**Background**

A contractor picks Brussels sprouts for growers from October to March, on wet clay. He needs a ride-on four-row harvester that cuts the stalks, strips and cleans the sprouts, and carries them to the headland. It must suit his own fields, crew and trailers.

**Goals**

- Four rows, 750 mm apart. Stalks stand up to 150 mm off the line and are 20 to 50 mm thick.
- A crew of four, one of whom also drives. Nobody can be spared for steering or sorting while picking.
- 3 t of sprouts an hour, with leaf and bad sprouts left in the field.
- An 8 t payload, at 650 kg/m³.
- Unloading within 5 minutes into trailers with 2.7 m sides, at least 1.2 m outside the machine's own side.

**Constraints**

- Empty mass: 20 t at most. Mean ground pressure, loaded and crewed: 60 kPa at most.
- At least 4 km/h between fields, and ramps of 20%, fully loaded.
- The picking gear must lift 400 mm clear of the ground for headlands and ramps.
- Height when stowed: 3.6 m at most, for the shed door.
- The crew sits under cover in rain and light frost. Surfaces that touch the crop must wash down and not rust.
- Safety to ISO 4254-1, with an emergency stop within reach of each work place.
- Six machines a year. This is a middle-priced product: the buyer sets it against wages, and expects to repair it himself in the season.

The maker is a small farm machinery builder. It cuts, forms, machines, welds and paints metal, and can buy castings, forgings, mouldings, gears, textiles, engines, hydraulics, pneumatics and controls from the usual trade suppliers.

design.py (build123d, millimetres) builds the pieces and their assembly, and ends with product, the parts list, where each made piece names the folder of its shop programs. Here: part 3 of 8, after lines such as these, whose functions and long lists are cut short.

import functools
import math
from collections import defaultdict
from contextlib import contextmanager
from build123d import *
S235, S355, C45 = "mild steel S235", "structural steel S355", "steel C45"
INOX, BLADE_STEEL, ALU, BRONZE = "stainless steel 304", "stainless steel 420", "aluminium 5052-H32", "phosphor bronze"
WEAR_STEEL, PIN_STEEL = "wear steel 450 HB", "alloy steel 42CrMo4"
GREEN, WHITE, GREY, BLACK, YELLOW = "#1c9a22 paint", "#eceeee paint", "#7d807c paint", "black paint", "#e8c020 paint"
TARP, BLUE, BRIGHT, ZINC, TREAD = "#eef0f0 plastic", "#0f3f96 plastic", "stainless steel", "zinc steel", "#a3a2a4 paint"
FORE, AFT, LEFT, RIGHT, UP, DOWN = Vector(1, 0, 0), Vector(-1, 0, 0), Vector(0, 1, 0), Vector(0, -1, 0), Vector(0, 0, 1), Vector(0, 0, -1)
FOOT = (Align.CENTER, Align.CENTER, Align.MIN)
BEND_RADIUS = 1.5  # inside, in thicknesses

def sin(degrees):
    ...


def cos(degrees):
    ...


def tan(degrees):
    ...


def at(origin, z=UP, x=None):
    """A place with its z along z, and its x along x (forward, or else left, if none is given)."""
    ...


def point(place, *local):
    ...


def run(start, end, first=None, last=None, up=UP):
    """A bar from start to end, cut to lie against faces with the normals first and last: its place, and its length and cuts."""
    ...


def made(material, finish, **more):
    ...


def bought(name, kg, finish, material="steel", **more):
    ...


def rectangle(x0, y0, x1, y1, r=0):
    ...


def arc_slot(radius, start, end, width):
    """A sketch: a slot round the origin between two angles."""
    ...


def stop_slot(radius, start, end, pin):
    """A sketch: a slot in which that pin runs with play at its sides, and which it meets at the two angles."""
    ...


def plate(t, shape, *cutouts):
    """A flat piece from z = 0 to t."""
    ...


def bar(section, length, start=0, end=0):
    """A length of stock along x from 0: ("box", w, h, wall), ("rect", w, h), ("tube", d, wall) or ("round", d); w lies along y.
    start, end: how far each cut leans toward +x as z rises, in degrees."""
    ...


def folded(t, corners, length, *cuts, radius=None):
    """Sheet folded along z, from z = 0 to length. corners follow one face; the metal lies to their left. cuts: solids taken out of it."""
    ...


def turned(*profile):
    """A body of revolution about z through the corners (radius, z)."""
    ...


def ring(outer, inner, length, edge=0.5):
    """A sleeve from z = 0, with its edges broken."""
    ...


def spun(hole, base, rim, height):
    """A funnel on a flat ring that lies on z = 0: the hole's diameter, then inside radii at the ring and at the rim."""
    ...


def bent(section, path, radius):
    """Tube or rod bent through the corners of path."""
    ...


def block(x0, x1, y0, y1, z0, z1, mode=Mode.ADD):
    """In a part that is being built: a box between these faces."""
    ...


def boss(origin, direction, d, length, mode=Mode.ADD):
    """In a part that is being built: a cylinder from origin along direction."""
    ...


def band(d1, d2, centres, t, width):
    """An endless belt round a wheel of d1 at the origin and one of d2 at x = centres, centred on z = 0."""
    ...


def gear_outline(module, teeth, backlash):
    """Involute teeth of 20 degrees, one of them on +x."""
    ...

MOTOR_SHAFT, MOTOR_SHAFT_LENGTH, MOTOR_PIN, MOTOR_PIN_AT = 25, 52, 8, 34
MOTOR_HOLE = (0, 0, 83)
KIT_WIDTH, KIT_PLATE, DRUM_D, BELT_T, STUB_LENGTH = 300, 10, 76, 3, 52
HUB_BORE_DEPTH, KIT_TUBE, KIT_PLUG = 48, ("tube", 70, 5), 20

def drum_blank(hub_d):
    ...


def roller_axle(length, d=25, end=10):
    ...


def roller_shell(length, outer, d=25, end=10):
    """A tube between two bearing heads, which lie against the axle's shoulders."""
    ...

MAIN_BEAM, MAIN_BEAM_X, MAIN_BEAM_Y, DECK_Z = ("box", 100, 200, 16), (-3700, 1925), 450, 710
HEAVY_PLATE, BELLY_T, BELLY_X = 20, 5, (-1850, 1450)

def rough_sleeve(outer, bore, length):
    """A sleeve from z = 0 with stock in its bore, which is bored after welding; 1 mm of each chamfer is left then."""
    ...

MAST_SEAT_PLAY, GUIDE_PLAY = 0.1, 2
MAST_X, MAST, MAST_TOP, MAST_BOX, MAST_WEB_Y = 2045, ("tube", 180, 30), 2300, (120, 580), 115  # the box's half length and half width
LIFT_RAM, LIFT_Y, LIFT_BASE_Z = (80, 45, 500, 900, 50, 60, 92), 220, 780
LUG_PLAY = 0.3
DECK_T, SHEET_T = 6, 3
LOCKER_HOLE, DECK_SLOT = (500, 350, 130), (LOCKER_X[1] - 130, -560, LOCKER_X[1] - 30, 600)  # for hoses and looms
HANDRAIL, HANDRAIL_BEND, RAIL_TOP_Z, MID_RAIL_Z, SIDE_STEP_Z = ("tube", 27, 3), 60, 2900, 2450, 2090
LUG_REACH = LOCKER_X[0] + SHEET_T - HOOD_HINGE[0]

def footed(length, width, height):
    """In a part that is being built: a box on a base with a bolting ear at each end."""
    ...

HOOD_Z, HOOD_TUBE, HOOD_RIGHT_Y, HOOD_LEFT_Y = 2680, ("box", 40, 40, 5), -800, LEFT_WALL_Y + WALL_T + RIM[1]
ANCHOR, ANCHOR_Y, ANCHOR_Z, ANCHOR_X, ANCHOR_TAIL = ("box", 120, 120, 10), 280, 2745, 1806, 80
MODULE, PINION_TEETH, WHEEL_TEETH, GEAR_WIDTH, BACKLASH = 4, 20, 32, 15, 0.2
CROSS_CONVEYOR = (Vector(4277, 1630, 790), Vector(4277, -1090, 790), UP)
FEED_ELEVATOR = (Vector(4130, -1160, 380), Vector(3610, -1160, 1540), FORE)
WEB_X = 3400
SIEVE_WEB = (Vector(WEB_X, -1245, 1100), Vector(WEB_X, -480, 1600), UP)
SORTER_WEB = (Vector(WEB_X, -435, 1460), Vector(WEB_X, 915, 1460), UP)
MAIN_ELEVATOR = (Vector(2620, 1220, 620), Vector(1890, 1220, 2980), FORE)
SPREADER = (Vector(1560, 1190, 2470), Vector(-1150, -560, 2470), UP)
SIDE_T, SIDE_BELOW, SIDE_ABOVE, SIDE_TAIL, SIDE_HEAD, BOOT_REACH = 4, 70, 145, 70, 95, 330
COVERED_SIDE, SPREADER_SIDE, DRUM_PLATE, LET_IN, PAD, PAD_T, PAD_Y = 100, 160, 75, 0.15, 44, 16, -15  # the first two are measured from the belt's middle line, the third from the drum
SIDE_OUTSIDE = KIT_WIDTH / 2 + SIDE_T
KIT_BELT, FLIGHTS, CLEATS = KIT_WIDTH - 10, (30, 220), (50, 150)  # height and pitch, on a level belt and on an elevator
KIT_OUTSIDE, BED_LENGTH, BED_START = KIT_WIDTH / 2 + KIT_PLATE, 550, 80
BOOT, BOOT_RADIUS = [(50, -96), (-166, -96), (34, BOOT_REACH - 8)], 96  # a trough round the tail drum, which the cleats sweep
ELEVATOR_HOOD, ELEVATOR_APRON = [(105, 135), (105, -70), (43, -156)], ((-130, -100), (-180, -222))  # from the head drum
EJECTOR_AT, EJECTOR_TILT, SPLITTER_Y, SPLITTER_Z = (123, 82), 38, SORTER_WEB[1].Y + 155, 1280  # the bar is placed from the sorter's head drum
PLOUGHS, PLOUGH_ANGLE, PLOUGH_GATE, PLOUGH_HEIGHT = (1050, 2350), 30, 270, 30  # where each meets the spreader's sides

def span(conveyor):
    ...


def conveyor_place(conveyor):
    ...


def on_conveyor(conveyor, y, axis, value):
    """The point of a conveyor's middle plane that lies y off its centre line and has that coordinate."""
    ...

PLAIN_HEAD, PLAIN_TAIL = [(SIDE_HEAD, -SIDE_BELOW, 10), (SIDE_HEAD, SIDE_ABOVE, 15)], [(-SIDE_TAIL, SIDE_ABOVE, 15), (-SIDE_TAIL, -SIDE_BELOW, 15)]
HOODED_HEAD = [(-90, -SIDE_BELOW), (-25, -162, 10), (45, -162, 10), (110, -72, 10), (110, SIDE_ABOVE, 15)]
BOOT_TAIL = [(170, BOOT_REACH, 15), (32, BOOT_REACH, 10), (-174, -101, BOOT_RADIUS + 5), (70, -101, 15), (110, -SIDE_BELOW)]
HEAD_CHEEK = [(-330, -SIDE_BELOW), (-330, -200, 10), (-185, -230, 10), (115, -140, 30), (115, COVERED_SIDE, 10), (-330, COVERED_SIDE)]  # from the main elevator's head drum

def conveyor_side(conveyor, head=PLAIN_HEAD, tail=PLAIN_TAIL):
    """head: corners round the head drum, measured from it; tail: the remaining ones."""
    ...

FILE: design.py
@made(INOX, BRIGHT)
def make_drum_plate():
    """It is let into a side, flush within, and takes the bolts of the motor or of the bearing."""
    return plate(KIT_PLATE, rectangle(-DRUM_PLATE, -SIDE_BELOW, DRUM_PLATE, SIDE_BELOW), MOTOR_HOLE)


@made(INOX, BRIGHT)
def make_conveyor_bed():
    """The belts slide on rows of these; dirt falls out between them."""
    half = KIT_WIDTH / 2
    return folded(2, [(half, -30), (half, 0), (-half, 0), (-half, -30)], BED_LENGTH)


def cleated_belt(conveyor, height, pitch):
    belt, top = band(DRUM_D, DRUM_D, span(conveyor), BELT_T, KIT_BELT), DRUM_D / 2 + BELT_T
    with BuildPart() as part:
        add(belt)
        with Locations(*((x, side * (top + height / 2 - 1)) for x in range(50, span(conveyor) - 40, pitch) for side in (-1, 1))):
            Box(6, height, KIT_BELT - 30)
    return part.part


def rod_web(belt, gap, stations):
    with BuildPart() as part:
        add(belt)
        with Locations(*((x, 0) for x in stations)):
            Box(gap, 2 * DRUM_D, KIT_BELT - 60, mode=Mode.SUBTRACT)
    return part.part


@made(INOX, BRIGHT)
def make_cross_conveyor_side():
    """It is a little lower where it passes under the leaf rollers."""
    low = SIDE_ABOVE - 15
    return conveyor_side(CROSS_CONVEYOR, [*HOODED_HEAD, (-120, SIDE_ABOVE), (-150, low)], [(-SIDE_TAIL, low, 15), PLAIN_TAIL[1]])


@bought("PVC conveyor belt 290 x 5680 with flights and a hinged lacing", 5.6, BLUE, "rubber")
def make_cross_conveyor_belt():
    return cleated_belt(CROSS_CONVEYOR, *FLIGHTS)


@made(INOX, BRIGHT)
def make_feed_elevator_side():
    return conveyor_side(FEED_ELEVATOR, HOODED_HEAD, [(420, SIDE_ABOVE), (260, SIDE_ABOVE - 30, 20), *BOOT_TAIL])


@bought("PVC elevator belt 290 x 2780 with cleats and a hinged lacing", 4, BLUE, "rubber")
def make_feed_elevator_belt():
    return cleated_belt(FEED_ELEVATOR, *CLEATS)


@made(INOX, BRIGHT)
def make_sieve_side():
    """Its tail is a hopper, which reaches up to the feed elevator's head."""
    return conveyor_side(SIEVE_WEB, [PLAIN_HEAD[0], (SIDE_HEAD, 100, 15), (25, SIDE_ABOVE, 15)], [(440, SIDE_ABOVE, 15), (385, 110, 15), *BOOT_TAIL[1:]])


@bought("sieve web 290 x 2070 of rubber-covered rods, 12 mm gaps, with cleats and a joining rod", 3, "black rubber", "rubber")
def make_sieve_web():
    return rod_web(cleated_belt(SIEVE_WEB, *CLEATS), 12, range(25, span(SIEVE_WEB) - 20, 50))  # every second gap is drawn


@made(INOX, BRIGHT)
def make_sorter_side():
    """Its tail lies under the sieve's head."""
    head = [PLAIN_HEAD[0], (EJECTOR_AT[0] + 30, 40, 15), (EJECTOR_AT[0] + 30, SIDE_ABOVE, 15)]
    return conveyor_side(SORTER_WEB, head, [(75, SIDE_ABOVE), (82, 133), (-50, 46, 10), (-50, -SIDE_BELOW, 15)])


@bought("grading web 290 x 2940 of rubber-covered rods, 16 mm gaps, with a joining rod", 3.1, "black rubber", "rubber")
def make_sorter_web():
    return rod_web(band(DRUM_D, DRUM_D, span(SORTER_WEB), BELT_T, KIT_BELT), 16, range(40, span(SORTER_WEB) - 30, 40))  # every second gap is drawn


@made(INOX, BRIGHT)
def make_web_spacer():
    return bar(("box", 40, 40, 3), KIT_WIDTH)


@made(INOX, BRIGHT)
def make_main_elevator_side():
    return conveyor_side(MAIN_ELEVATOR, [HEAD_CHEEK[0], HEAD_CHEEK[-1]], [(260, COVERED_SIDE), *BOOT_TAIL])


@made(INOX, BRIGHT)
def make_elevator_head_cheek():
    """It carries the motor or the bearing, and walls in the throw to the bunker's inlet."""
    return plate(KIT_PLATE, HEAD_CHEEK, MOTOR_HOLE)


@bought("PVC elevator belt 290 x 5180 with cleats and a hinged lacing", 7.5, BLUE, "rubber")
def make_main_elevator_belt():
    return cleated_belt(MAIN_ELEVATOR, *CLEATS)


COVER_DEPTH, COVER_START, HEAD_COVER_START = 55, 375, HEAD_CHEEK[0][0]  # the last two from the tail drum and from the head drum


@made(INOX, "#d5d3d0 paint")
def make_elevator_cover():
    """One lies over the crop. The other shuts in the returning cleats, and runs flush into the boot."""
    return folded(2, [(KIT_WIDTH / 2, 0), (KIT_WIDTH / 2, COVER_DEPTH), (-KIT_WIDTH / 2, COVER_DEPTH), (-KIT_WIDTH / 2, 0)], span(MAIN_ELEVATOR) + HEAD_COVER_START - COVER_START - 1)


@made(INOX, WHITE)
def make_elevator_head_cover():
    """It comes off for lacing the belt and for the drum's pin."""
    end, top = HEAD_CHEEK[-2][0], ELEVATOR_HOOD[0][1]
    return folded(2, [(-KIT_OUTSIDE, 77), (-KIT_OUTSIDE, top + 3), (KIT_OUTSIDE, top + 3), (KIT_OUTSIDE, 77)], end - HEAD_COVER_START)


@made(INOX, BRIGHT)
def make_elevator_boot():
    return folded(2, BOOT, KIT_WIDTH, radius=BOOT_RADIUS)


@made(INOX, "#d5d3d0 paint")
def make_elevator_hood():
    """It turns down the sprouts that the cleats throw."""
    return folded(2, ELEVATOR_HOOD, KIT_WIDTH)


@made(INOX, "#d5d3d0 paint")
def make_elevator_apron():
    """A second one is the spreader's tail board."""
    return plate(2, rectangle(0, -KIT_WIDTH / 2, math.dist(*ELEVATOR_APRON), KIT_WIDTH / 2))


@made(INOX, BRIGHT)
def make_spreader_side():
    """It has a gate before each plough, and dips under the anchor beam."""
    notch = lambda start, end, low: [(end, SPREADER_SIDE), (end, low, 10), (start, low, 10), (start, SPREADER_SIDE)]
    front, rear = (notch(x - PLOUGH_GATE, x, DRUM_D / 2 + 1) for x in PLOUGHS)
    beam = round((on_conveyor(SPREADER, 0, LEFT, ANCHOR_Y) - SPREADER[0]).length)
    dip = notch(beam - 380, beam + 380, HOOD_Z - ANCHOR[2] - SPREADER[0].Z - 5)
    return conveyor_side(SPREADER, [PLAIN_HEAD[0], (SIDE_HEAD, SPREADER_SIDE, 15)], [*rear, *dip, *front, (-SIDE_TAIL, SPREADER_SIDE, 10), PLAIN_TAIL[1]])


@made(INOX, BRIGHT)
def make_plough():
    """A low vee that turns the crop out through both sides. Once the heap chokes these gates, the crop rides over it to the next outlet."""
    half = KIT_WIDTH / 2
    return folded(SHEET_T, [(70, half), (0, half), (-half / tan(PLOUGH_ANGLE), 0), (0, -half), (70, -half)], PLOUGH_HEIGHT)


@bought("PVC conveyor belt 290 x 6690 with a hinged lacing", 6.4, BLUE, "rubber")
def make_spreader_belt():
    return band(DRUM_D, DRUM_D, span(SPREADER), BELT_T, KIT_BELT)


# ======================================================================== Picking units and cutter arms
# A unit's x is the stalk's axis
ROW_PITCH, CAB_Y = 750, 180
ROWS = [CAB_Y + ROW_PITCH * (k - 1.5) for k in range(4)]
UNIT_X, UNIT_OFFSET, UNIT_BELOW, UNIT_ABOVE, UNIT_ENDS, UNIT_FEET, FOOT_BOLT = 4170, 140, 170, 210, (-555, 350), (-300, -103), 178
HEAD_PLATE_T, HEAD_MOTOR_Z, HOUSING_D, HOUSING_LENGTH = 12, 270, 180, 60
ROTOR_D, ROTOR_BORE, ROTOR_FACE, HEAD_BEARING = 280, 75, 78, (100, 125, 13)
HEAD_SEAT, HEAD_BORE = HEAD_BEARING[0] + 0.012, HEAD_BEARING[1] + 0.03  # k5 and H7: only the ring that turns is tight, so the thin bearings keep their play
ROTOR_PULLEY, MOTOR_PULLEY, PULLEY_X, HEAD_BELT = 152, 76, (-52, -20), 25
KNIVES, KNIFE_PIVOT, KNIFE_T, KNIFE_OPENS = 6, (80, 36), 10, 18  # the stalk's axis lies at KNIFE_PIVOT from an arm's pivot
KNIFE_STOP, KNIFE_POST, KNIFE_DOWEL, KNIFE_WASHER, KNIFE_SPRING_Z, LEAST_OPENING = (-26, 0), (-5, -22), 8, 1.5, 20, 15
BLADE_T, BLADE_ANGLE, BLADE_SCREWS, BLADE_SEAT = 2, 45, (24, 36), (16, 45)  # screws and seat are measured from the edge
LEAF_X, LEAF_Z, SLEEVE_LENGTH, SLEEVE_D = 255, 110, 200, 90  # the sleeves leave 130 for the stalk with its sprouts, and the fingers a shaft of 75 ahead of the rotor for the cut ones
LEAF_FINGER, LEAF_FINGER_ROWS, LEAF_FINGER_PITCH = (10, 75), 8, 40  # side, and radius at the tip
FLUTES, TOOTH_GROOVE, TOOTH_PITCH = (95, 205), (12, 8), 20  # a groove's width and depth
TOOTH_GROOVES = [sum(FLUTES) / 2 + TOOTH_PITCH * (k + 0.5) - TOOTH_GROOVE[0] / 2 for k in range(-2, 2)]
PULL_X, PULL_Z, PULL_TEETH, PULL_HUB, PULL_OPENS, PRESS_Z = -110, -57.5, 18, 60, 16, 37.5  # a gap of 15 to 60
CARRIER_X, CARRIER_Z, CARRIER_WIDTH, CARRIER_T, CARRIER_STOP, CARRIER_TOP, CARRIER_SPRING = -270, 75, 200, 6, 75, 24, 70
CHOPPER_X, CHOPPER_TOP, CHOPPER_HALF, CHOPPER_LAND, CHOPPER_BOLTS = -430, 200, 80, 0.5, (53, (-55, 0, 55))
CHOPPER_BLADE, CHOPPER_HOLDER = (40, 77, 6), (66, 12)  # from and to this radius, thickness; radius, thickness
ANVIL_Y, ANVIL_T, ANVIL_GAP, ANVIL_BOLT = -33, 10, 1, (-325, 60)
ANVIL_EDGE = CHOPPER_X + math.sqrt((math.hypot(CHOPPER_BLADE[1], CHOPPER_HOLDER[1] / 2 + CHOPPER_BLADE[2]) + ANVIL_GAP) ** 2 - ANVIL_Y ** 2)
# Four springs of 77 N/mm close the nip with 390 N, so that a butt still enters. They press a stalk of 40 with 1800 N, which holds 73 Nm, and one of 60 with 2900 N.
CARRIER_SPRING_D, CARRIER_SPRING_WIRE, CARRIER_SPRING_COILS, CARRIER_PRELOAD, CARRIER_SPRING_Y, CARRIER_SEAT_T = 45, 7, 5, 3, (-75, -25, 25, 75), 12
UNIT_VALVE, VALVE_BLOCK_T, STALK_EYE_X, STATION_Z = (-420, 50), 46, UNIT_ENDS[1] - 22, 165
ENTRY_T, ENTRY_CONE, GUARD_T, BELT_GUARD = 5, (140, 82, 120, 70), 2, (-62, -14, 70, 113)  # the last: rear, front, half width, height
BRIDGE_Z, CARRIER_TUBE = UNIT_ABOVE - HEAVY_PLATE, ("tube", 26.9, 3.2)
CARRIER_SPRING_LENGTH = BRIDGE_Z - CARRIER_Z - CARRIER_TOP - CARRIER_SEAT_T


@made(INOX, BRIGHT)
def make_unit_side():
    rear, front = UNIT_ENDS
    slot = lambda edge, z: [(LEAF_X - 17, edge), (LEAF_X - 17, z), (LEAF_X + 17, z), (LEAF_X + 17, edge)]  # a leaf roller's stub goes in here
    rim = [(rear, -UNIT_BELOW, 10), *slot(-UNIT_BELOW, -LEAF_Z), (front, -UNIT_BELOW, 10), (front, UNIT_ABOVE, 10), *slot(UNIT_ABOVE, LEAF_Z)[::-1], (rear, UNIT_ABOVE, 10)]
    motors = [(x, z, MOTOR_HOLE[2]) for x, z in ((LEAF_X, LEAF_Z), (LEAF_X, -LEAF_Z), (PULL_X, PULL_Z))]
    spanner_holes = [(ANVIL_BOLT[0], s * ANVIL_BOLT[1], 26) for s in (-1, 1)]
    return plate(KIT_PLATE, rim, *motors, *spanner_holes, (STALK_EYE_X, 0, 11))


@made(INOX, BRIGHT)
def make_unit_foot():
    return plate(KIT_PLATE, rectangle(-40, -FOOT_BOLT - 17, 40, FOOT_BOLT + 17, 8))


@made(INOX, BRIGHT)
def make_head_plate():
    half, top = KIT_WIDTH / 2, HEAD_MOTOR_Z + 65
    return plate(HEAD_PLATE_T, [(-half, -150), (half, -150), (half, UNIT_ABOVE), (75, top), (-75, top), (-half, UNIT_ABOVE)], (0, 0, 118), (0, HEAD_MOTOR_Z, MOTOR_HOLE[2]))


@made(INOX, BRIGHT)
def make_entry_plate():
    return plate(ENTRY_T, rectangle(-KIT_WIDTH / 2, -UNIT_BELOW, KIT_WIDTH / 2, UNIT_ABOVE), (0, 0, ENTRY_CONE[0]))


@made(INOX, BRIGHT)
def make_entry_cone():
    return spun(*ENTRY_CONE)


@made(INOX, BRIGHT)
def make_knife_guard():
    low, top = LEAF_Z + 52, UNIT_ABOVE + BEND_RADIUS * GUARD_T
    return folded(GUARD_T, [(-KIT_OUTSIDE, low), (-KIT_OUTSIDE, top), (KIT_OUTSIDE, top), (KIT_OUTSIDE, low)], UNIT_ENDS[1] - 5)


@made(INOX, BRIGHT)
def make_puller_guard():
    rear, front, half, _ = BELT_GUARD
    rim = [(CHOPPER_X + 132, -KIT_OUTSIDE, 5), (front, -KIT_OUTSIDE, 5), (front, -half), (rear, -half), (rear, half), (front, half), (front, KIT_OUTSIDE, 5), (CHOPPER_X + 132, KIT_OUTSIDE, 5)]
    return plate(GUARD_T, rim, *((CARRIER_X + CARRIER_SPRING, y, 30) for y in CARRIER_SPRING_Y))


@made(INOX, BRIGHT)
def make_belt_guard():
    rear, front, half, height = BELT_GUARD
    return folded(GUARD_T, [(front, -half), (rear, -half), (rear, half), (front, half)], height)


@made(INOX, BRIGHT)
def make_belt_guard_lid():
    rear, front, half, _ = BELT_GUARD
    return plate(GUARD_T, [(front, -half - GUARD_T), (rear - GUARD_T, -half - GUARD_T, 5), (rear - GUARD_T, half + GUARD_T, 5), (front, half + GUARD_T)])


@made(INOX, BRIGHT)
def make_chopper_guard():
    rear, top = UNIT_ENDS[0], CHOPPER_TOP + KIT_PLATE
    return folded(SHEET_T, [(rear, -UNIT_BELOW), (rear, top), (rear + 40, top)], KIT_WIDTH - 2)


@made(INOX, BRIGHT)
def make_chopper_top():
    return plate(KIT_PLATE, rectangle(-120, -KIT_WIDTH / 2, 130, KIT_WIDTH / 2), MOTOR_HOLE)


@made(INOX, BRIGHT)
def make_chopper_bottom():
    half = KIT_WIDTH / 2
    return plate(KIT_PLATE, [(-45, -half), (130, -half), (130, half), (-45, half), (-45, 20), (20, 20, 19), (20, -20, 19), (-45, -20)])


@made(INOX, BRIGHT)
def make_anvil_post():
    return plate(HEAVY_PLATE, rectangle(ANVIL_BOLT[0] - 20, CHOPPER_TOP - KIT_WIDTH, ANVIL_BOLT[0] + 20, CHOPPER_TOP))


@made(WEAR_STEEL, "bright steel")
def make_chopper_anvil():
    """Its slots set the gap to the blades."""
    x, z = ANVIL_BOLT
    return plate(ANVIL_T, rectangle(ANVIL_EDGE, -CHOPPER_HALF, x + 25, CHOPPER_HALF), *(rectangle(x - 9, s * z - 5.5, x + 12, s * z + 5.5, 5) for s in (-1, 1)))


@made(S355, ZINC)
def make_chopper_blade_holder():
    reach, t = CHOPPER_HOLDER
    return plate(t, rectangle(KIT_TUBE[1] / 2, -CHOPPER_HALF, reach, CHOPPER_HALF))


@made(WEAR_STEEL, "bright steel")
def make_chopper_blade():
    start, reach, t = CHOPPER_BLADE
    blade = plate(t, rectangle(start, -CHOPPER_HALF, reach, CHOPPER_HALF))
    with BuildPart() as part:
        add(blade)
        chamfer(part.edges().filter_by(Axis.Y).group_by(Axis.X)[-1].sort_by(Axis.Z)[-1], t - CHOPPER_LAND)
    return part.part


@made(INOX, BRIGHT)
def make_spring_bridge():
    return plate(HEAVY_PLATE, rectangle(-25, -KIT_WIDTH / 2, 25, KIT_WIDTH / 2))


@made(S355, ZINC)
def make_head_housing():
    seat, width, r, length = HEAD_BORE / 2, HEAD_BEARING[2], HOUSING_D / 2, HOUSING_LENGTH
    return turned((seat, 0), (r - 1, 0), (r, 1), (r, length - 1), (r - 1, length), (seat, length), (seat, length - width), (seat - 3.5, length - width), (seat - 3.5, width), (seat, width))


HEAD_BEARING_NAME = "deep groove ball bearing 61820-2RS C3, 100 x 125 x 13"


@bought(HEAD_BEARING_NAME, 0.17, "bright steel")
def make_head_bearing_outer_ring():
    r, width = HEAD_BEARING[1] / 2, HEAD_BEARING[2]
    return turned((r, 0), (r, width), (r - 5, width), (r - 5, 9.5), (r - 3, 9.5), (r - 3, 3.5), (r - 5, 3.5), (r - 5, 0))


@bought(HEAD_BEARING_NAME, 0.15, "bright steel")
def make_head_bearing_inner_ring():
    r, width = HEAD_BEARING[0] / 2, HEAD_BEARING[2]
    return turned((r, 0), (r + 5, 0), (r + 5, 3.52), (r + 9.48, 3.52), (r + 9.48, 9.48), (r + 5, 9.48), (r + 5, width), (r, width))


KNIFE_DISC_T = 15


@made(INOX, BRIGHT)
def make_head_rotor():
    """The hollow spindle that the stalk passes; the knife disc is welded on its spigot."""
    bore, seat, back = ROTOR_BORE / 2, HEAD_SEAT / 2, ROTOR_FACE - KNIFE_DISC_T
    return turned((bore, PULLEY_X[0]), (seat - 1, PULLEY_X[0]), (seat, PULLEY_X[0] + 1), (seat, HOUSING_LENGTH), (seat + 4, HOUSING_LENGTH), (seat + 4, back),
                  (bore + 6, back), (bore + 6, ROTOR_FACE - 1), (bore + 5, ROTOR_FACE), (bore, ROTOR_FACE))


@made(INOX, BRIGHT)
def make_knife_disc():
    return plate(KNIFE_DISC_T, (0, 0, ROTOR_D), (0, 0, ROTOR_BORE + 12.4))


def pulley_rim(d):
    # The grooves for the belt's ribs are left out
    r, (a, b) = d / 2, PULLEY_X
    return [(r + 4, a), (r + 4, a + 3), (r, a + 3), (r, b - 3), (r + 4, b - 3), (r + 4, b)]


@made(S355, ZINC)
def make_rotor_pulley():
    bore = HEAD_BEARING[0] / 2 + 0.05
    return turned((bore, PULLEY_X[0]), *pulley_rim(ROTOR_PULLEY), (bore + 4, PULLEY_X[1]), (bore + 4, 0), (bore, 0))


@made(S355, ZINC)
def make_motor_pulley():
    return turned((MOTOR_SHAFT / 2, PULLEY_X[0]), *pulley_rim(MOTOR_PULLEY), (MOTOR_SHAFT / 2, PULLEY_X[1]))


@bought("endless elastic ribbed belt 7PK 865, for fixed centres", 0.1, "black rubber", "rubber")
def make_head_belt():
    """Stretched by 4.4% onto a path of 903.5, it pulls about 700 N in each strand; the rotor's 40 Nm ask for a difference of 530 N."""
    return band(ROTOR_PULLEY, MOTOR_PULLEY, HEAD_MOTOR_Z, 3.5, HEAD_BELT)

def blade_line(behind, outside=0):
    """A point of an arm, behind the blade's edge and outside its seat."""
    x, y = KNIFE_PIVOT[0], KNIFE_PIVOT[1] - LEAST_OPENING / 2
    return x - behind * cos(BLADE_ANGLE) + outside * sin(BLADE_ANGLE), y - behind * sin(BLADE_ANGLE) - outside * cos(BLADE_ANGLE)


@made(INOX, BRIGHT)
def make_knife_arm():
    """The lobe beside the pivot is the flyweight that opens the knife."""
    first, last = BLADE_SEAT
    nose = [blade_line(last + 2, KNIFE_T), (*blade_line(first, KNIFE_T), 4), blade_line(first), blade_line(last)]
    rim = [*nose, (20, 5), (8, 16, 8), (-40, 12, 6), (-37, -24, 6), (-14, -32), (-10, -60, 6), (30, -54, 6), (28, -13, 4)]
    return plate(KNIFE_T, rim, arc_slot(-KNIFE_STOP[0], 180, 180 + KNIFE_OPENS, KNIFE_DOWEL + 0.1))


@bought("thrust washer 10 x 20 x 1.5, PTFE-faced steel", 0.002, "bronze")
def make_knife_washer():
    return ring(20, 10.2, KNIFE_WASHER, 0.2)


# A blade stands out forward along the stalk, so that it cuts a sprout's neck before the sprout meets the arm. x runs back from its edge, y forward.
BLADE_REACH, BLADE_BEVEL, BLADE_LAND = 45, 25, 0.2
BLADE_OUTLINE = [(0, 0), (BLADE_SEAT[1] - 2, 0, 2), (BLADE_SEAT[1] - 2, KNIFE_T + 1, 2), (18, KNIFE_T + 1, 3), (6, BLADE_REACH), (0, BLADE_REACH)]


@made(BLADE_STEEL, "bright steel")
def make_knife_blade():
    blade = plate(BLADE_T, BLADE_OUTLINE)
    with BuildPart() as part:
        add(blade)
        split(bisect_by=Plane((0, 0, BLADE_LAND), z_dir=(-sin(BLADE_BEVEL), 0, cos(BLADE_BEVEL))), keep=Keep.BOTTOM)
    return part.part


def knife_place(k):
    """On the rotor's face, with z forward."""
    return Pos(0, 0, ROTOR_FACE) * Rot(0, 0, 360 * k / KNIVES) * Pos(-KNIFE_PIVOT[0], -KNIFE_PIVOT[1])


KNIFE_SPRING_SPAN = point(knife_place(1), *KNIFE_STOP) - point(knife_place(0), *KNIFE_POST)


@bought("extension spring 2.2 x 14 x 62 between closed eyes, 19 coils, stainless, 6.6 N/mm, 26 N initial tension", 0.023, BRIGHT, "stainless spring steel 301")
def make_knife_spring():
    """Stretched to 82, it pulls 155 N."""
    length, wire, outer, neck = KNIFE_SPRING_SPAN.length, 2.2, 14, 10.2
    with BuildPart() as part:
        boss((neck, 0, 0), FORE, outer, length - 2 * neck)
        boss((neck + wire, 0, 0), FORE, outer - 2 * wire, length - 2 * (neck + wire), Mode.SUBTRACT)
        for x, toward in ((0, 1), (length, -1)):
            block(x, x + neck * toward, -wire / 2, wire / 2, -wire / 2, wire / 2)
            boss((x, 0, -wire / 2), UP, KNIFE_DOWEL + 2 * wire, wire)
            boss((x, 0, -wire / 2), UP, KNIFE_DOWEL, wire, Mode.SUBTRACT)
    return part.part


@bought("photoelectric switch 24 V, diffuse, IP69K", 0.06, "black plastic", "PBT")
def make_stalk_eye():
    """It looks along -z, through the wall that it sits on."""
    with BuildPart() as part:
        block(-35, 35, -8, 8, 0, 4)
        block(-20, 20, -14, 14, 0, 22)
    return part.part


@bought("rubber finger sleeve 150 x 70 x 200, food grade, 40 soft fingers", 0.55, "black rubber", "rubber")
def make_leaf_sleeve():
    """Its fingers comb between the sprouts to 35 from the stalk's axis, seven times as fast as the feed. They draw the stalk in, and bend each leaf stem toward the butt until it snaps."""
    with BuildPart() as part:
        boss((0, 0, 0), UP, SLEEVE_D, SLEEVE_LENGTH)
        for k in range(LEAF_FINGER_ROWS):
            angle, (side, reach) = 360 * k / LEAF_FINGER_ROWS, LEAF_FINGER
            with Locations(*(at((0, 0, z), (cos(angle), sin(angle), 0), UP) for z in range(LEAF_FINGER_PITCH * (1 + 2 * (k % 2)) // 4, SLEEVE_LENGTH, LEAF_FINGER_PITCH))):
                Box(side, side, reach, align=FOOT)
        boss((0, 0, 0), UP, KIT_TUBE[1], SLEEVE_LENGTH, Mode.SUBTRACT)
    return part.part


@made(INOX, BRIGHT)
def make_pull_roller():
    """Ring grooves part its flutes into teeth, which bite the stalk and keep it from turning with the knives."""
    (hub, stub), (width, depth), tip = drum_blank(PULL_HUB), TOOTH_GROOVE, MODULE * (PULL_TEETH / 2 + 1)
    blank, flutes = turned(*hub, *stub), gear_outline(MODULE, PULL_TEETH, BACKLASH)
    groove = turned(*rectangle(tip - depth, 0, tip + 1, width))
    with BuildPart() as part:
        add(blank)
        extrude(Pos(0, 0, FLUTES[0]) * flutes, amount=FLUTES[1] - FLUTES[0], dir=UP)
        add([Pos(0, 0, z) * groove for z in TOOTH_GROOVES], mode=Mode.SUBTRACT)
    return part.part


PRESS_ROLLER = "spiked feed roller 80 x 200 with sealed bearings, fixed axle tapped M12, stainless"


@bought(PRESS_ROLLER, 1, "bright steel")
def make_press_roller_axle():
    return roller_axle(CARRIER_WIDTH)


@bought(PRESS_ROLLER, 2.2, BRIGHT, INOX)
def make_press_roller_shell():
    shell, star = roller_shell(CARRIER_WIDTH, 64), [((40, 32.5)[k % 2] * cos(15 * k), (40, 32.5)[k % 2] * sin(15 * k)) for k in range(24)]
    spikes = plate(4, star, (0, 0, 60))
    with BuildPart() as part:
        add([shell, *(Pos(0, 0, CARRIER_WIDTH / 2 + TOOTH_PITCH * k - 2) * spikes for k in range(-2, 3))])
    return part.part


@made(INOX, BRIGHT)
def make_carrier_cheek():
    x, y = PULL_X - CARRIER_X, PRESS_Z - CARRIER_Z
    rim = [(-26, -26, 20), (CARRIER_STOP, -48, 20), (x + 22, y - 24, 18), (x + 22, y + 22, 18), (CARRIER_SPRING + 45, CARRIER_TOP, 18), (-26, CARRIER_TOP, 20)]
    return plate(CARRIER_T, rim, (0, 0, CARRIER_TUBE[1] + LUG_PLAY), stop_slot(CARRIER_STOP, -PULL_OPENS, 0, 20))


@made(INOX, BRIGHT)
def make_carrier_tube():
    return bar(CARRIER_TUBE, KIT_WIDTH - 2)


@made(INOX, BRIGHT)
def make_carrier_rod():
    return bar(("round", 20), KIT_WIDTH)


@made(INOX, BRIGHT)
def make_carrier_bridge():
    half = CARRIER_WIDTH / 2 + CARRIER_T
    return plate(CARRIER_SEAT_T, rectangle(-35, -half, 35, half), *(rectangle(-10, y - 7, 22, y + 7, 6) for y in CARRIER_SPRING_Y))


@made("stainless steel 304", BRIGHT)
def make_carrier_spring():
    return ring(CARRIER_SPRING_D, CARRIER_SPRING_D - 2 * CARRIER_SPRING_WIRE, CARRIER_SPRING_LENGTH, 0.1)


@bought("hydraulic valve block 120 x 100 with proportional flow valves, port reliefs, 24 V solenoids and CAN node", 4, BLACK, "cast iron")
def make_valve_block():
    with BuildPart() as part:
        block(-60, 60, -50, 50, 0, VALVE_BLOCK_T)
    return part.part


@bought("emergency stop station 68 x 68, 40 mm head, 2 NC, with reset button", 0.2, "#e8c020 plastic", "PC")
def make_stop_station():
    with BuildPart() as part:
        block(-50, 50, -20, 20, 0, 4)
        block(-34, 34, -34, 34, 0, 53)
        boss((0, 0, 53), UP, 24, 18)
        boss((0, 0, 71), UP, 40, 14)
    return part.part


# A cutter arm's origin is its pivot, in the underside of its plate. Its hub swings on a post; the arm floats on the hub's tongue and rides on a skid,
# so that each saw keeps its own height over the ground. As drawn, on a hard floor, it rests on its lower stop with the skid level with the tracks' soles;
# in the field the tracks sink in by some 50, and it floats both ways with the cab down. Two neighbours that swing toward each other reach their stops before they touch.
CUTTER_X, CUTTER_Z, CUTTER_SWING, CUTTER_T, SAW_AT, SAW_D, SAW_TEETH = 4490, 150, 12, 10, (900, -100), 300, 36
CUTTER_PEG, CUTTER_JOURNAL, JOURNAL_BLEND, CUTTER_HUB, CUTTER_BOSS = 100, 50, 4, 70, 90  # the last two: the boss's diameter and length
SEAT_BEAM, SEAT_BEAM_Z = ("box", 100, 100, 8), 400
FLOAT_AT, FLOAT_RANGE, FLOAT_STOP, FLOAT_PIN, TONGUE_T, TONGUE_TOP, ARM_START = (90, 46), (0, 30), 100, 20, 12, 82, 230
FLOAT_FORK, ARM_SPINE = TONGUE_T + 3, (10, 55)  # the fork's play takes up what welding leaves; the spine's thickness and height
FOOT_REST_X, FOOT_REST_WIDTH, TOE_BOARD = (540, 750), 110, (75, 90)  # ahead of the seat
SKID_X, SKID_WIDTH, SKID_T = (340, 450, 620, 730), 90, 6
SAW_HUB, SAW_HUB_LENGTH, SAW_T, SAW_SKIRT = 60, 52, 3, 160
THROAT, THROAT_HALF, JAW_ANGLE, JAW_LENGTH = (910, 1040), 34, 28, 85  # the throat takes a stalk of 65 but no boot, and its whole end lies inside the saw's rim
FINGER, FINGER_PATH = ("round", 16), [(0, 0, 0), (95, 0, 0), (145, 0, -26)]
DARK = "#4a4540 paint"


def jaw(side, reach, inside=0):
    """A point of a jaw, along its edge from the throat and inside that edge."""
    return THROAT[1] + reach * cos(JAW_ANGLE) - inside * sin(JAW_ANGLE), side * (THROAT_HALF + reach * sin(JAW_ANGLE) + inside * cos(JAW_ANGLE))


@made(INOX, DARK)
def make_cutter_plate():
    """A slim arm, whose round head covers the saw but for the throat between its two jaws."""
    (x, y), reach, left, right = SAW_AT, SAW_SKIRT + 8, FLOAT_FORK / 2 + ARM_SPINE[0] + 4, FLOAT_FORK / 2 - FOOT_REST_WIDTH - 3
    jaws = [[(*jaw(side, JAW_LENGTH - 25, 32), 10), (*jaw(side, JAW_LENGTH), 3), jaw(side, 0), (THROAT[0], side * THROAT_HALF, 30)] for side in (-1, 1)]
    rim = [(ARM_START, -40), (SKID_X[0] - 15, right, 20), (x - reach, right, 8), (x - reach, y - reach, 150), (x + reach, y - reach, 150),
           *jaws[0], *jaws[1][::-1], (x + reach - 50, y + reach), (x - 60, y + reach, 100), (x - reach, left, 100), (ARM_START, left)]
    return plate(CUTTER_T, rim, (*SAW_AT, MOTOR_HOLE[2]))


@made(INOX, DARK)
def make_saw_skirt():
    """It shuts in the saw's rim, and is open only at the throat."""
    r = SAW_SKIRT
    return folded(SHEET_T, [(r, 40), (r, -r), (-r, -r), (-r, r), (r - 50, r)], SAW_HUB_LENGTH + 2 + SAW_T, radius=r - 20)


@made(INOX, DARK)
def make_cutter_skid():
    rear, heel, toe, front = SKID_X
    sole = 0.04 - CUTTER_Z
    return folded(SKID_T, [(rear, -SKID_T), (rear + 45, -SKID_T), (heel, sole), (toe, sole), (front - 45, -SKID_T), (front, -SKID_T)], SKID_WIDTH)


@made(INOX, DARK)
def make_cutter_boss():
    """The chamfer at the top of its bore clears the post's blend."""
    bore, r, top = (CUTTER_JOURNAL + 0.15) / 2, CUTTER_HUB / 2, CUTTER_BOSS
    return turned((bore + 0.5, 0), (r - 0.5, 0), (r, 0.5), (r, top - 0.5), (r - 0.5, top), (bore + JOURNAL_BLEND, top), (bore, top - JOURNAL_BLEND), (bore, 0.5))


@made(INOX, DARK)
def make_cutter_sector():
    """Its slot ends the swing. The straight edge of its tab lies under the middle of the steering sensor when the arm is straight."""
    rim = [(-52, -47, 20), (0, -47), (0, -100), (52, -85, 8), (52, CUTTER_PEG + 35, 20), (-52, CUTTER_PEG + 35, 20)]
    return plate(CUTTER_T, rim, (0, 0, CUTTER_HUB + LUG_PLAY), stop_slot(CUTTER_PEG, 90 - CUTTER_SWING, 90 + CUTTER_SWING, 20))


@made(INOX, DARK)
def make_cutter_tongue():
    """Drawn from the float's pin."""
    (x, z), end, crest = FLOAT_AT, FLOAT_STOP + 28, round(FLOAT_STOP * sin(FLOAT_RANGE[1])) + 32
    root = CUTTER_HUB / 2 - x
    rim = [(root, CUTTER_T - z), (end, CUTTER_T - z, 10), (end, crest, 30), (FLOAT_STOP / 2, crest, 30), (root, TONGUE_TOP - z)]
    return plate(TONGUE_T, rim, (0, 0, FLOAT_PIN + LUG_PLAY), stop_slot(FLOAT_STOP, *FLOAT_RANGE, FLOAT_PIN))


FORK_END = [(FLOAT_AT[0] - 28, TONGUE_TOP, 28), (FLOAT_AT[0] - 28, CUTTER_T, 28)]


@made(INOX, DARK)
def make_float_lug():
    """With the spine it makes the fork round the tongue."""
    return plate(HEAVY_PLATE, [*FORK_END, (ARM_START + 110, CUTTER_T), (ARM_START + 110, TONGUE_TOP, 50)])


@made(INOX, DARK)
def make_cutter_spine():
    """It stiffens the arm, and walls the picker's foot off from the row."""
    (x, z), end, (t, top) = FLOAT_AT, FOOT_REST_X[1] + TOE_BOARD[0], ARM_SPINE
    rim = [*FORK_END, (end, CUTTER_T), (end, top, 15), (FOOT_REST_X[0], top, 100), (ARM_START + 110, TONGUE_TOP)]
    return plate(t, rim, *((x + reach, z, FLOAT_PIN + LUG_PLAY) for reach in (0, FLOAT_STOP)))


@made(INOX, BRIGHT)
def make_foot_rest():
    """A tray for the steering foot, with a lip for the heel and a board that keeps the toes from the saw's motor and throat."""
    heel, toe = FOOT_REST_X
    return folded(4, [(heel, 35), (heel, 0), (toe, 0), (toe + TOE_BOARD[0], TOE_BOARD[1])], FOOT_REST_WIDTH)


@made(INOX, YELLOW)
def make_guide_finger():
    return bent(FINGER, FINGER_PATH, 40)


@made(S355, GREEN)
def make_cutter_post():
    """Its journal bears 4.4 kNm, twice what bends the tongue, which comes off with one pin."""
    r, shank, top = CUTTER_JOURNAL / 2, CUTTER_HUB / 2 - 2, SEAT_BEAM_Z - CUTTER_Z
    return turned((0, -22), (r - 1.5, -22), (r, -20.5), (r, CUTTER_BOSS + 0.5, JOURNAL_BLEND), (shank, CUTTER_BOSS + 0.5), (shank, top), (0, top))


@made(S355, GREEN)
def make_cutter_peg():
    top = SEAT_BEAM_Z - CUTTER_Z
    return turned((0, 0), (9, 0), (10, 1), (10, CUTTER_T + 6), (20.5, CUTTER_T + 6), (22.5, CUTTER_T + 8), (22.5, top), (0, top))


STEERING_ROW, SENSOR_Y = 3, -70


@made(BRONZE, "bronze")
def make_cutter_washer():
    return ring(CUTTER_HUB, CUTTER_JOURNAL + 0.3, 5)


@made(S355, ZINC)
def make_saw_hub():
    """Others are welded into the fan's impeller and the conveyors' drums."""
    r, bore = SAW_HUB / 2 - 0.15, MOTOR_SHAFT / 2
    return turned((bore, 0), (r - 1, 0), (r, 1), (r, SAW_HUB_LENGTH), (bore, SAW_HUB_LENGTH))


SAW_GULLET, SAW_BEVEL, SAW_LAND = 12, 8, 0.5


def saw_blank():
    step, r = 360 / SAW_TEETH, SAW_D / 2
    return plate(SAW_T, [(radius * cos(k * step + turn), radius * sin(k * step + turn)) for k in range(SAW_TEETH) for radius, turn in ((r, 0), (r - SAW_GULLET, -1))], (0, 0, 26))


@made(WEAR_STEEL, "bright steel")
def make_saw_disc():
    """Its teeth are bevelled on the side that faces the ground."""
    r = SAW_D / 2
    blank, cone = saw_blank(), turned((0, 0), (r + 1, 0), (r + 1, SAW_LAND - (SAW_T - SAW_LAND) / SAW_BEVEL), (r - SAW_BEVEL, SAW_T), (0, SAW_T))
    with BuildPart() as part:
        add(blank)
        add(cone, mode=Mode.INTERSECT)
    return part.part


@bought("vinyl pan seat with seat switch, two M10 fixings", 6.5, "black plastic", "PP")
def make_seat():
    shell = plate(420, [(0, 0), (380, 0, 20), (400, 75, 30), (110, 65, 50), (45, 430, 25), (-20, 425, 25)])
    with BuildPart() as part:
        add(at((0, 210, 0), RIGHT, FORE) * shell)
    return part.part


@bought("inductive distance sensor 24 V, 4-20 mA, 15 mm range, on a stem", 0.3, "black plastic", "PBT")
def make_steering_sensor():
    with BuildPart() as part:
        block(-20, 20, -45, 20, 0, 6)
        boss((0, 0, 0), UP, 40, SEAT_BEAM_Z - CUTTER_Z - CUTTER_T - 4)
    return part.part


# ======================================================================== Cab and sorter room: frame
CAB_HALF, FRAME, F = 1600, ("box", 50, 50, 5), 50
RIGHT_FACE, LEFT_FACE = CAB_Y - CAB_HALF, CAB_Y + CAB_HALF
ROOM_X, ROOM_LEFT, ROOM_TOP, BAY_X, BAY_Y, BAY_Z, SILL_Z = (2170, 3230), 1050, 2700, 2480, 1550, 2000, 750
DOOR_POST_X, ROOM_STRAPS = 2795, (170, 900)
SIEVE_POSTS, SORTER_POSTS = (-960, -640), (-350, ROOM_STRAPS[0], 730)
ROOF_Z, ROOF_SLOPE, NOSE_X, NOSE_RAKE = 2315, 11.4, 5560, 9.75
WINDOW_Z, WINDOW_X, MULLION_X = (970, 1560), {-1: 3510, 1: 4130}, 4770
ROOF_DOWN, ROOF_UP, NOSE_OUT = Vector(cos(ROOF_SLOPE), 0, -sin(ROOF_SLOPE)), Vector(sin(ROOF_SLOPE), 0, cos(ROOF_SLOPE)), Vector(cos(NOSE_RAKE), 0, sin(NOSE_RAKE))
ROOF_LENGTH = (Vector(NOSE_X, 0, SILL_Z) - Vector(ROOM_X[1], 0, ROOF_Z)).dot(NOSE_OUT) / ROOF_DOWN.dot(NOSE_OUT)
ROOF_BOWS, PURLINS, HEADER = (800, 1500), (-880, -430, 60), ("box", 100, 50, 5)
TREAD_PURLINS = [PURLINS[1] + 225 * k for k in (-1, 0, 1)]  # under the middle and both edges of the roof's tread plate
FLOOR_BEAM, UPRIGHT, UPRIGHT_TOP, TIE_ENDS = ("box", 100, 150, 12), ("box", 100, 120, 10), 1950, (1750, 3100)
BEARER, BEARER_START, GUIDE_Z, GUIDE_SLEEVE = ("box", 80, 180, 8), -1000, (930, 1700), (220, 196, 140)
BEARER_TOP = SILL_Z + BEARER[2]
FLOOR_BEAM_END = UNIT_X + UNIT_FEET[1] + BEARER[1] / 2
UPRIGHT_X, LIFT_TOP_Z = ROOM_X[0] + F, LIFT_BASE_Z + LIFT_RAM[3]
PAN_T, PAN_Z, PAN_X, PAN_IN = 3, 345, {-1: 2940, 1: 3280}, 15
CAB_VALVES, JUNCTION_AT, CORD_X = (2770, 3040), (2420, -620), 4900
DIVIDER_X, DIVIDER_Y, HOSE_WAY_X, HOSE_WAYS, ROOM_JOISTS = (2870, 2995, 3120), -200, 2715, (-150, 22, 194), (-1020, -660, -300)
SEAT_X, SEAT_ARM = 4620, ("box", 60, 60, 4)


def roof(down, y=0, above=0):
    """A point measured down the roof from its rear edge."""
    return Vector(ROOM_X[1], y, ROOF_Z) + ROOF_DOWN * down + ROOF_UP * above


def roof_down(x, above=0):
    return (x - ROOM_X[1] - above * sin(ROOF_SLOPE)) / cos(ROOF_SLOPE)


def nose_x(z, behind=0):
    return NOSE_X - (z - SILL_Z) * tan(NOSE_RAKE) - behind / cos(NOSE_RAKE)


def side_rail(z):
    return run((ROOM_X[1], 0, z), (nose_x(z, F), 0, z), None, NOSE_OUT)


def nose_point(behind, below):
    """Where a line behind the nose's face meets one below the roof."""
    start = roof(0, 0, -below)
    return start + ROOF_DOWN * (((Vector(NOSE_X, 0, SILL_Z) - start).dot(NOSE_OUT) - behind) / ROOF_DOWN.dot(NOSE_OUT))


SILL, WAIST_RAIL, CANT_RAIL = side_rail(SILL_Z + F / 2), side_rail(WINDOW_Z[0] - F / 2), side_rail(WINDOW_Z[1] + F / 2)
ROOF_RAIL = run(roof(roof_down(ROOM_X[1], -F / 2), 0, -F / 2), nose_point(0, F / 2), FORE, NOSE_OUT)
NOSE_POST = run((nose_x(SILL_Z, F / 2), 0, SILL_Z), nose_point(F / 2, F), UP, ROOF_UP, AFT)
PURLIN = run(roof(roof_down(ROOM_X[1] + F, -F / 2), 0, -F / 2), roof(ROOF_BOWS[0] - F / 2, 0, -F / 2), FORE)
CARRIAGE_TIE = run((UPRIGHT_X + UPRIGHT[2], 0, TIE_ENDS[0]), (TIE_ENDS[1], 0, SILL_Z), FORE, UP)
KEEL = run((FLOOR_BEAM_END, 0, SILL_Z - 95), (CUTTER_X - SEAT_BEAM[1] / 2, 0, SEAT_BEAM_Z + SEAT_BEAM[2] / 2), FORE, FORE)
CORNER_SILL = run((ROOM_X[1] - F, LEFT_FACE - 30, SILL_Z + F / 2), (ROOM_X[0] + F, BAY_Y - 30, SILL_Z + F / 2), FORE, FORE, LEFT)
CHUTE_LIP, CHUTE_FALL, CHUTE_LENGTH, CHUTE_WIDTH, CHUTE_WALL = Vector(2900, MAIN_ELEVATOR[0].Y, 770), 32, 765, KIT_WIDTH - 4, 120  # wet sprouts slide from 25 to 30 degrees
CAMERA_AT, CAMERA_WIDTH, CAMERA_BOLTS = Vector(ROOM_X[1], SORTER_WEB[1].Y - 330, SORTER_WEB[1].Z + 300), 2 * (WEB_X - ROOM_X[1]), (120, 370)
ELEVATOR_BOLTS = [on_conveyor(MAIN_ELEVATOR, PAD_Y, FORE, x + F / 2) for x in (ROOM_X[0], BAY_X)]


@made(S355, GREEN)
def make_floor_beam():
    return bar(FLOOR_BEAM, FLOOR_BEAM_END - HEAVY_PLATE - ROOM_X[0])


@made(S355, GREEN)
def make_upright():
    return bar(UPRIGHT, UPRIGHT_TOP - SILL_Z)


@made(S355, GREEN)
def make_lift_beam():
    return bar(("box", UPRIGHT[2], 150, 8), 2 * MAIN_BEAM_Y - UPRIGHT[1])


@made(S355, GREEN)
def make_carriage_tie():
    return bar(("box", 60, 80, 6), *CARRIAGE_TIE[1])


@made(S355, GREEN)
def make_guide_lug():
    reach = UPRIGHT_X - MAST_X
    return plate(HEAVY_PLATE, [(-140, -140, 130), (90, -140, 60), (reach, -42), (reach, 42), (90, 140, 60), (-140, 140, 130)], (0, 0, GUIDE_SLEEVE[0] + 0.4))


@made(S355, GREEN)
def make_guide_sleeve():
    return rough_sleeve(*GUIDE_SLEEVE)


@made(BRONZE, "bronze")
def make_guide_bush():
    return ring(GUIDE_SLEEVE[1] + 0.09, MAST[1] + GUIDE_PLAY, GUIDE_SLEEVE[2], 1)


@made(S355, GREEN)
def make_lift_lug():
    reach, top = UPRIGHT_X - MAST_X, UPRIGHT_TOP - LIFT_TOP_Z
    return plate(HEAVY_PLATE, [(-52, -52, 45), (60, -52, 20), (reach, top - 140), (reach, top - 10), (120, top - 10, 30), (-52, 45, 45)], (0, 0, LIFT_RAM[4] + LUG_PLAY))


@made(S355, GREEN)
def make_bearer():
    return bar(BEARER, LEFT_FACE - F - BEARER_START)


@made(S355, GREEN)
def make_keel():
    """Welded all round at both ends. Crew and lifted arms put 2.4 kNm on its root: 50 MPa in the tube, 40 in a seam of 6."""
    return bar(("box", 80, 80, 8), *KEEL[1])


@made(S355, GREEN)
def make_seat_beam():
    return bar(SEAT_BEAM, 2 * (CAB_HALF - PAN_IN - PAN_T))


@made(S235, GREEN)
def make_seat_beam_hanger():
    """Six more are the arms of the track skirts."""
    return bar(("box", 40, 60, 4), SILL_Z - SEAT_BEAM_Z - SEAT_BEAM[2])


@made(S235, GREEN)
def make_seat_arm():
    return bar(SEAT_ARM, 430)


@made(S235, GREEN)
def make_cross_sill():
    return bar(FRAME, 2 * CAB_HALF)


@made(S235, GREEN)
def make_corner_sill():
    return bar(FRAME, *CORNER_SILL[1])


@made(S235, GREEN)
def make_room_rail():
    return bar(FRAME, ROOM_X[1] - ROOM_X[0] - 2 * F)


def room_post():
    return bar(FRAME, ROOM_TOP - SILL_Z - 2 * F)


@made(S235, GREEN)
def make_room_post():
    return room_post()


@made(S235, GREEN)
def make_inner_post():
    """One drilling jig serves the posts of elevator, sieve, sorter and heater."""
    return room_post()


@made(S235, GREEN)
def make_room_rear_header():
    return bar(FRAME, ROOM_LEFT - RIGHT_FACE)


@made(S235, GREEN)
def make_room_front_header():
    """A second one is the room's rear sill."""
    return bar(FRAME, BAY_Y - RIGHT_FACE)


@made(S235, GREEN)
def make_bay_header():
    return bar(FRAME, BAY_Y - ROOM_LEFT)


@made(S235, GREEN)
def make_short_rail():
    """Over the bay, over the vent, between the roof's bows under its tread plate, and across the tail of the bunker's hood."""
    return bar(FRAME, ROOM_X[1] - BAY_X - 2 * F)


@made(S235, GREEN)
def make_cab_corner_post():
    return bar(FRAME, ROOF_Z - SILL_Z - F)


@made(S235, GREEN)
def make_cab_sill():
    return bar(FRAME, *SILL[1])


@made(S235, GREEN)
def make_waist_rail():
    return bar(FRAME, *WAIST_RAIL[1])


@made(S235, GREEN)
def make_cant_rail():
    return bar(FRAME, *CANT_RAIL[1])


@made(S235, GREEN)
def make_roof_rail():
    return bar(FRAME, *ROOF_RAIL[1])


@made(S235, GREEN)
def make_nose_post():
    return bar(FRAME, *NOSE_POST[1])


@made(S235, "#6b5a48 paint")
def make_mullion():
    return bar(("box", 30, 30, 2), WINDOW_Z[1] - WINDOW_Z[0])


@made(S235, GREEN)
def make_roof_bow():
    return bar(FRAME, 2 * (CAB_HALF - F))


@made(S235, GREEN)
def make_roof_header():
    return bar(HEADER, 2 * (CAB_HALF - F))


@made(S235, GREEN)
def make_purlin():
    return bar(FRAME, *PURLIN[1])


@made(S235, TREAD)
def make_right_floor():
    return plate(DECK_T, rectangle(0, 0, ROOM_X[1] - ROOM_X[0] - 2 * F, -MAIN_BEAM_Y - FLOOR_BEAM[1] / 2 - RIGHT_FACE - F))


@made(S235, TREAD)
def make_left_floor():
    return plate(DECK_T, rectangle(0, 0, ROOM_X[1] - ROOM_X[0] - 2 * F, ROOM_LEFT - F - MAIN_BEAM_Y - FLOOR_BEAM[1] / 2))


@made(S235, TREAD)
def make_middle_floor():
    """It lies on the two floor beams, between the feet of the uprights and of the ties."""
    inside, lap = MAIN_BEAM_Y - FLOOR_BEAM[1] / 2 - 2, MAIN_BEAM_Y + 20
    edge = [(UPRIGHT_X, inside), (UPRIGHT_X + UPRIGHT[2] + 15, inside), (UPRIGHT_X + UPRIGHT[2] + 15, lap), (TIE_ENDS[1] - 90, lap), (TIE_ENDS[1] - 90, inside), (ROOM_X[1] - F, inside)]
    return plate(DECK_T, [*((x, -y) for x, y in edge), *edge[::-1]], *((HOSE_WAY_X, y, LOCKER_HOLE[2]) for y in HOSE_WAYS))


@made(INOX, BRIGHT)
def make_sorter_chute():
    """One leads the sound sprouts into the main elevator's boot. The other stands on end: its top edge is the splitter, and rejects fall down it to the field."""
    half = CHUTE_WIDTH / 2
    return folded(2, [(-half, CHUTE_WALL), (-half, 0), (half, 0), (half, CHUTE_WALL)], CHUTE_LENGTH)


FLOOR_TOP = SILL_Z + 20


@made(INOX, BRIGHT)
def make_conveyor_pad():
    return plate(PAD_T, rectangle(-PAD / 2, -PAD / 2, PAD / 2, PAD / 2, 4))


@made(S235, GREEN)
def make_elevator_spacer():
    return bar(("round", 36), FEED_ELEVATOR[0].Y - SIDE_OUTSIDE - RIGHT_FACE - F)


def pan(side):
    return plate(PAN_T, [(PAN_X[side], SILL_Z), (PAN_X[side], PAN_Z), (4380, PAN_Z), (4610, PAN_Z + 90), (4610, SILL_Z)])


@made(S235, GREY)
def make_right_pan():
    return pan(-1)


@made(S235, GREY)
def make_left_pan():
    return pan(1)


@made(S235, WHITE)
def make_corner_skirt():
    return plate(PAN_T, [(20, 0), (20, -430, 30), (CORNER_SILL[1][0] - 160, -430, 30), (CORNER_SILL[1][0] - 160, 0)])


STEP_X, STEP_Z = (2375, 2490, 2890), (270, 565)
UPPER_STEP_PATH = [(0, 0, 0), (0, 0, -90), (70, 0, STEP_Z[1] - SILL_Z), (STEP_X[2] - STEP_X[0] - HANDRAIL[1] / 2, 0, STEP_Z[1] - SILL_Z)]
LOWER_STEP_PATH = [(0, 0, 0), (0, 0, STEP_Z[0] - SILL_Z), (STEP_X[1] - STEP_X[2], 0, STEP_Z[0] - SILL_Z), (STEP_X[1] - STEP_X[2], 0, STEP_Z[1] - HANDRAIL[1] / 2 - SILL_Z)]


@made(S355, GREEN)
def make_upper_step():
    return bent(HANDRAIL, UPPER_STEP_PATH, HANDRAIL_BEND)


@made(S355, GREEN)
def make_lower_step():
    return bent(HANDRAIL, LOWER_STEP_PATH, HANDRAIL_BEND)


STAY_OFF = 2 * KNIFE_WASHER  # two washers hold the stay clear of the head's cover
STAY = run(point(conveyor_place(MAIN_ELEVATOR), span(MAIN_ELEVATOR) - 130, -15) + RIGHT * (KIT_OUTSIDE + STAY_OFF), (BAY_X - 50, ROOM_LEFT + KIT_PLATE - STAY_OFF, ROOM_TOP + LUG_REACH))


@made(S235, "#5a3520 paint")
def make_elevator_stay():
    return plate(KIT_PLATE, rectangle(-20, -20, STAY[1][0] + 20, 20, 18))


@bought("camera sorter head: two line cameras, LED lamps and processor, 24 V, stainless housing", 34, BRIGHT, INOX)
def make_sorter_camera():
    with BuildPart() as part:
        block(0, 345, -CAMERA_WIDTH, 0, 60, 430)
        block(110, 290, 20 - CAMERA_WIDTH, -20, 0, 60)  # lamp hood
        block(125, 275, 35 - CAMERA_WIDTH, -35, 0, 50, Mode.SUBTRACT)
        for y in (60 - CAMERA_WIDTH / 2, -60 - CAMERA_WIDTH / 2):
            boss((200, y, 20), UP, 50, 30)  # lenses
    return part.part


@bought("ejector bar with 12 fast solenoid valves, 24 V, 7 bar", 2.4, "aluminium", "aluminium")
def make_ejector_bar():
    with BuildPart() as part:
        block(-20, 20, -15, 20, 0, KIT_WIDTH)
        with Locations(*((0, 32, 29 + 22 * k) for k in range(12))):
            Box(30, 24, 16)
    return part.part


@bought("diesel air heater 24 V 5 kW in a stainless box, with 5 l tank, overheat cut-out, flue and rain cap", 11, "#a8a8a4 paint", INOX)
def make_heater():
    with BuildPart() as part:
        block(-140, 25, 0, 150, 0, 350)
        boss((-40, 45, 350), UP, 40, 200)
        with Locations((-40, 45, 550)):
            Cone(70, 5, 35, align=FOOT)
    return part.part


@bought("driving console with two joysticks, hold-to-run handle and PLC display, CAN, 24 V", 5, "black plastic", "PA6")
def make_console():
    with BuildPart() as part:
        block(-160, 160, -150, 0, -40, 70)
        block(60, 90, -145, -5, 70, 210)  # display
        for y in (-40, -110):
            boss((-60, y, 70), UP, 14, 70)
            boss((-60, y, 130), UP, 36, 80)
    return part.part


@bought("junction box IP67 with CAN input and output modules, fuses and keyed plugs, 24 V", 6, "#b4b8bc paint", "aluminium")
def make_junction_box():
    with BuildPart() as part:
        footed(260, 140, 200)
    return part.part


@bought("rope-pull emergency stop switch, 2 NC", 0.4, "#e8c020 plastic", "PA6")
def make_cord_switch():
    with BuildPart() as part:
        block(-50, 50, -18, 18, 0, 4)
        block(-28, 28, -22, 22, 0, 110)
        boss((0, 0, 110), UP, 16, 30)
    return part.part
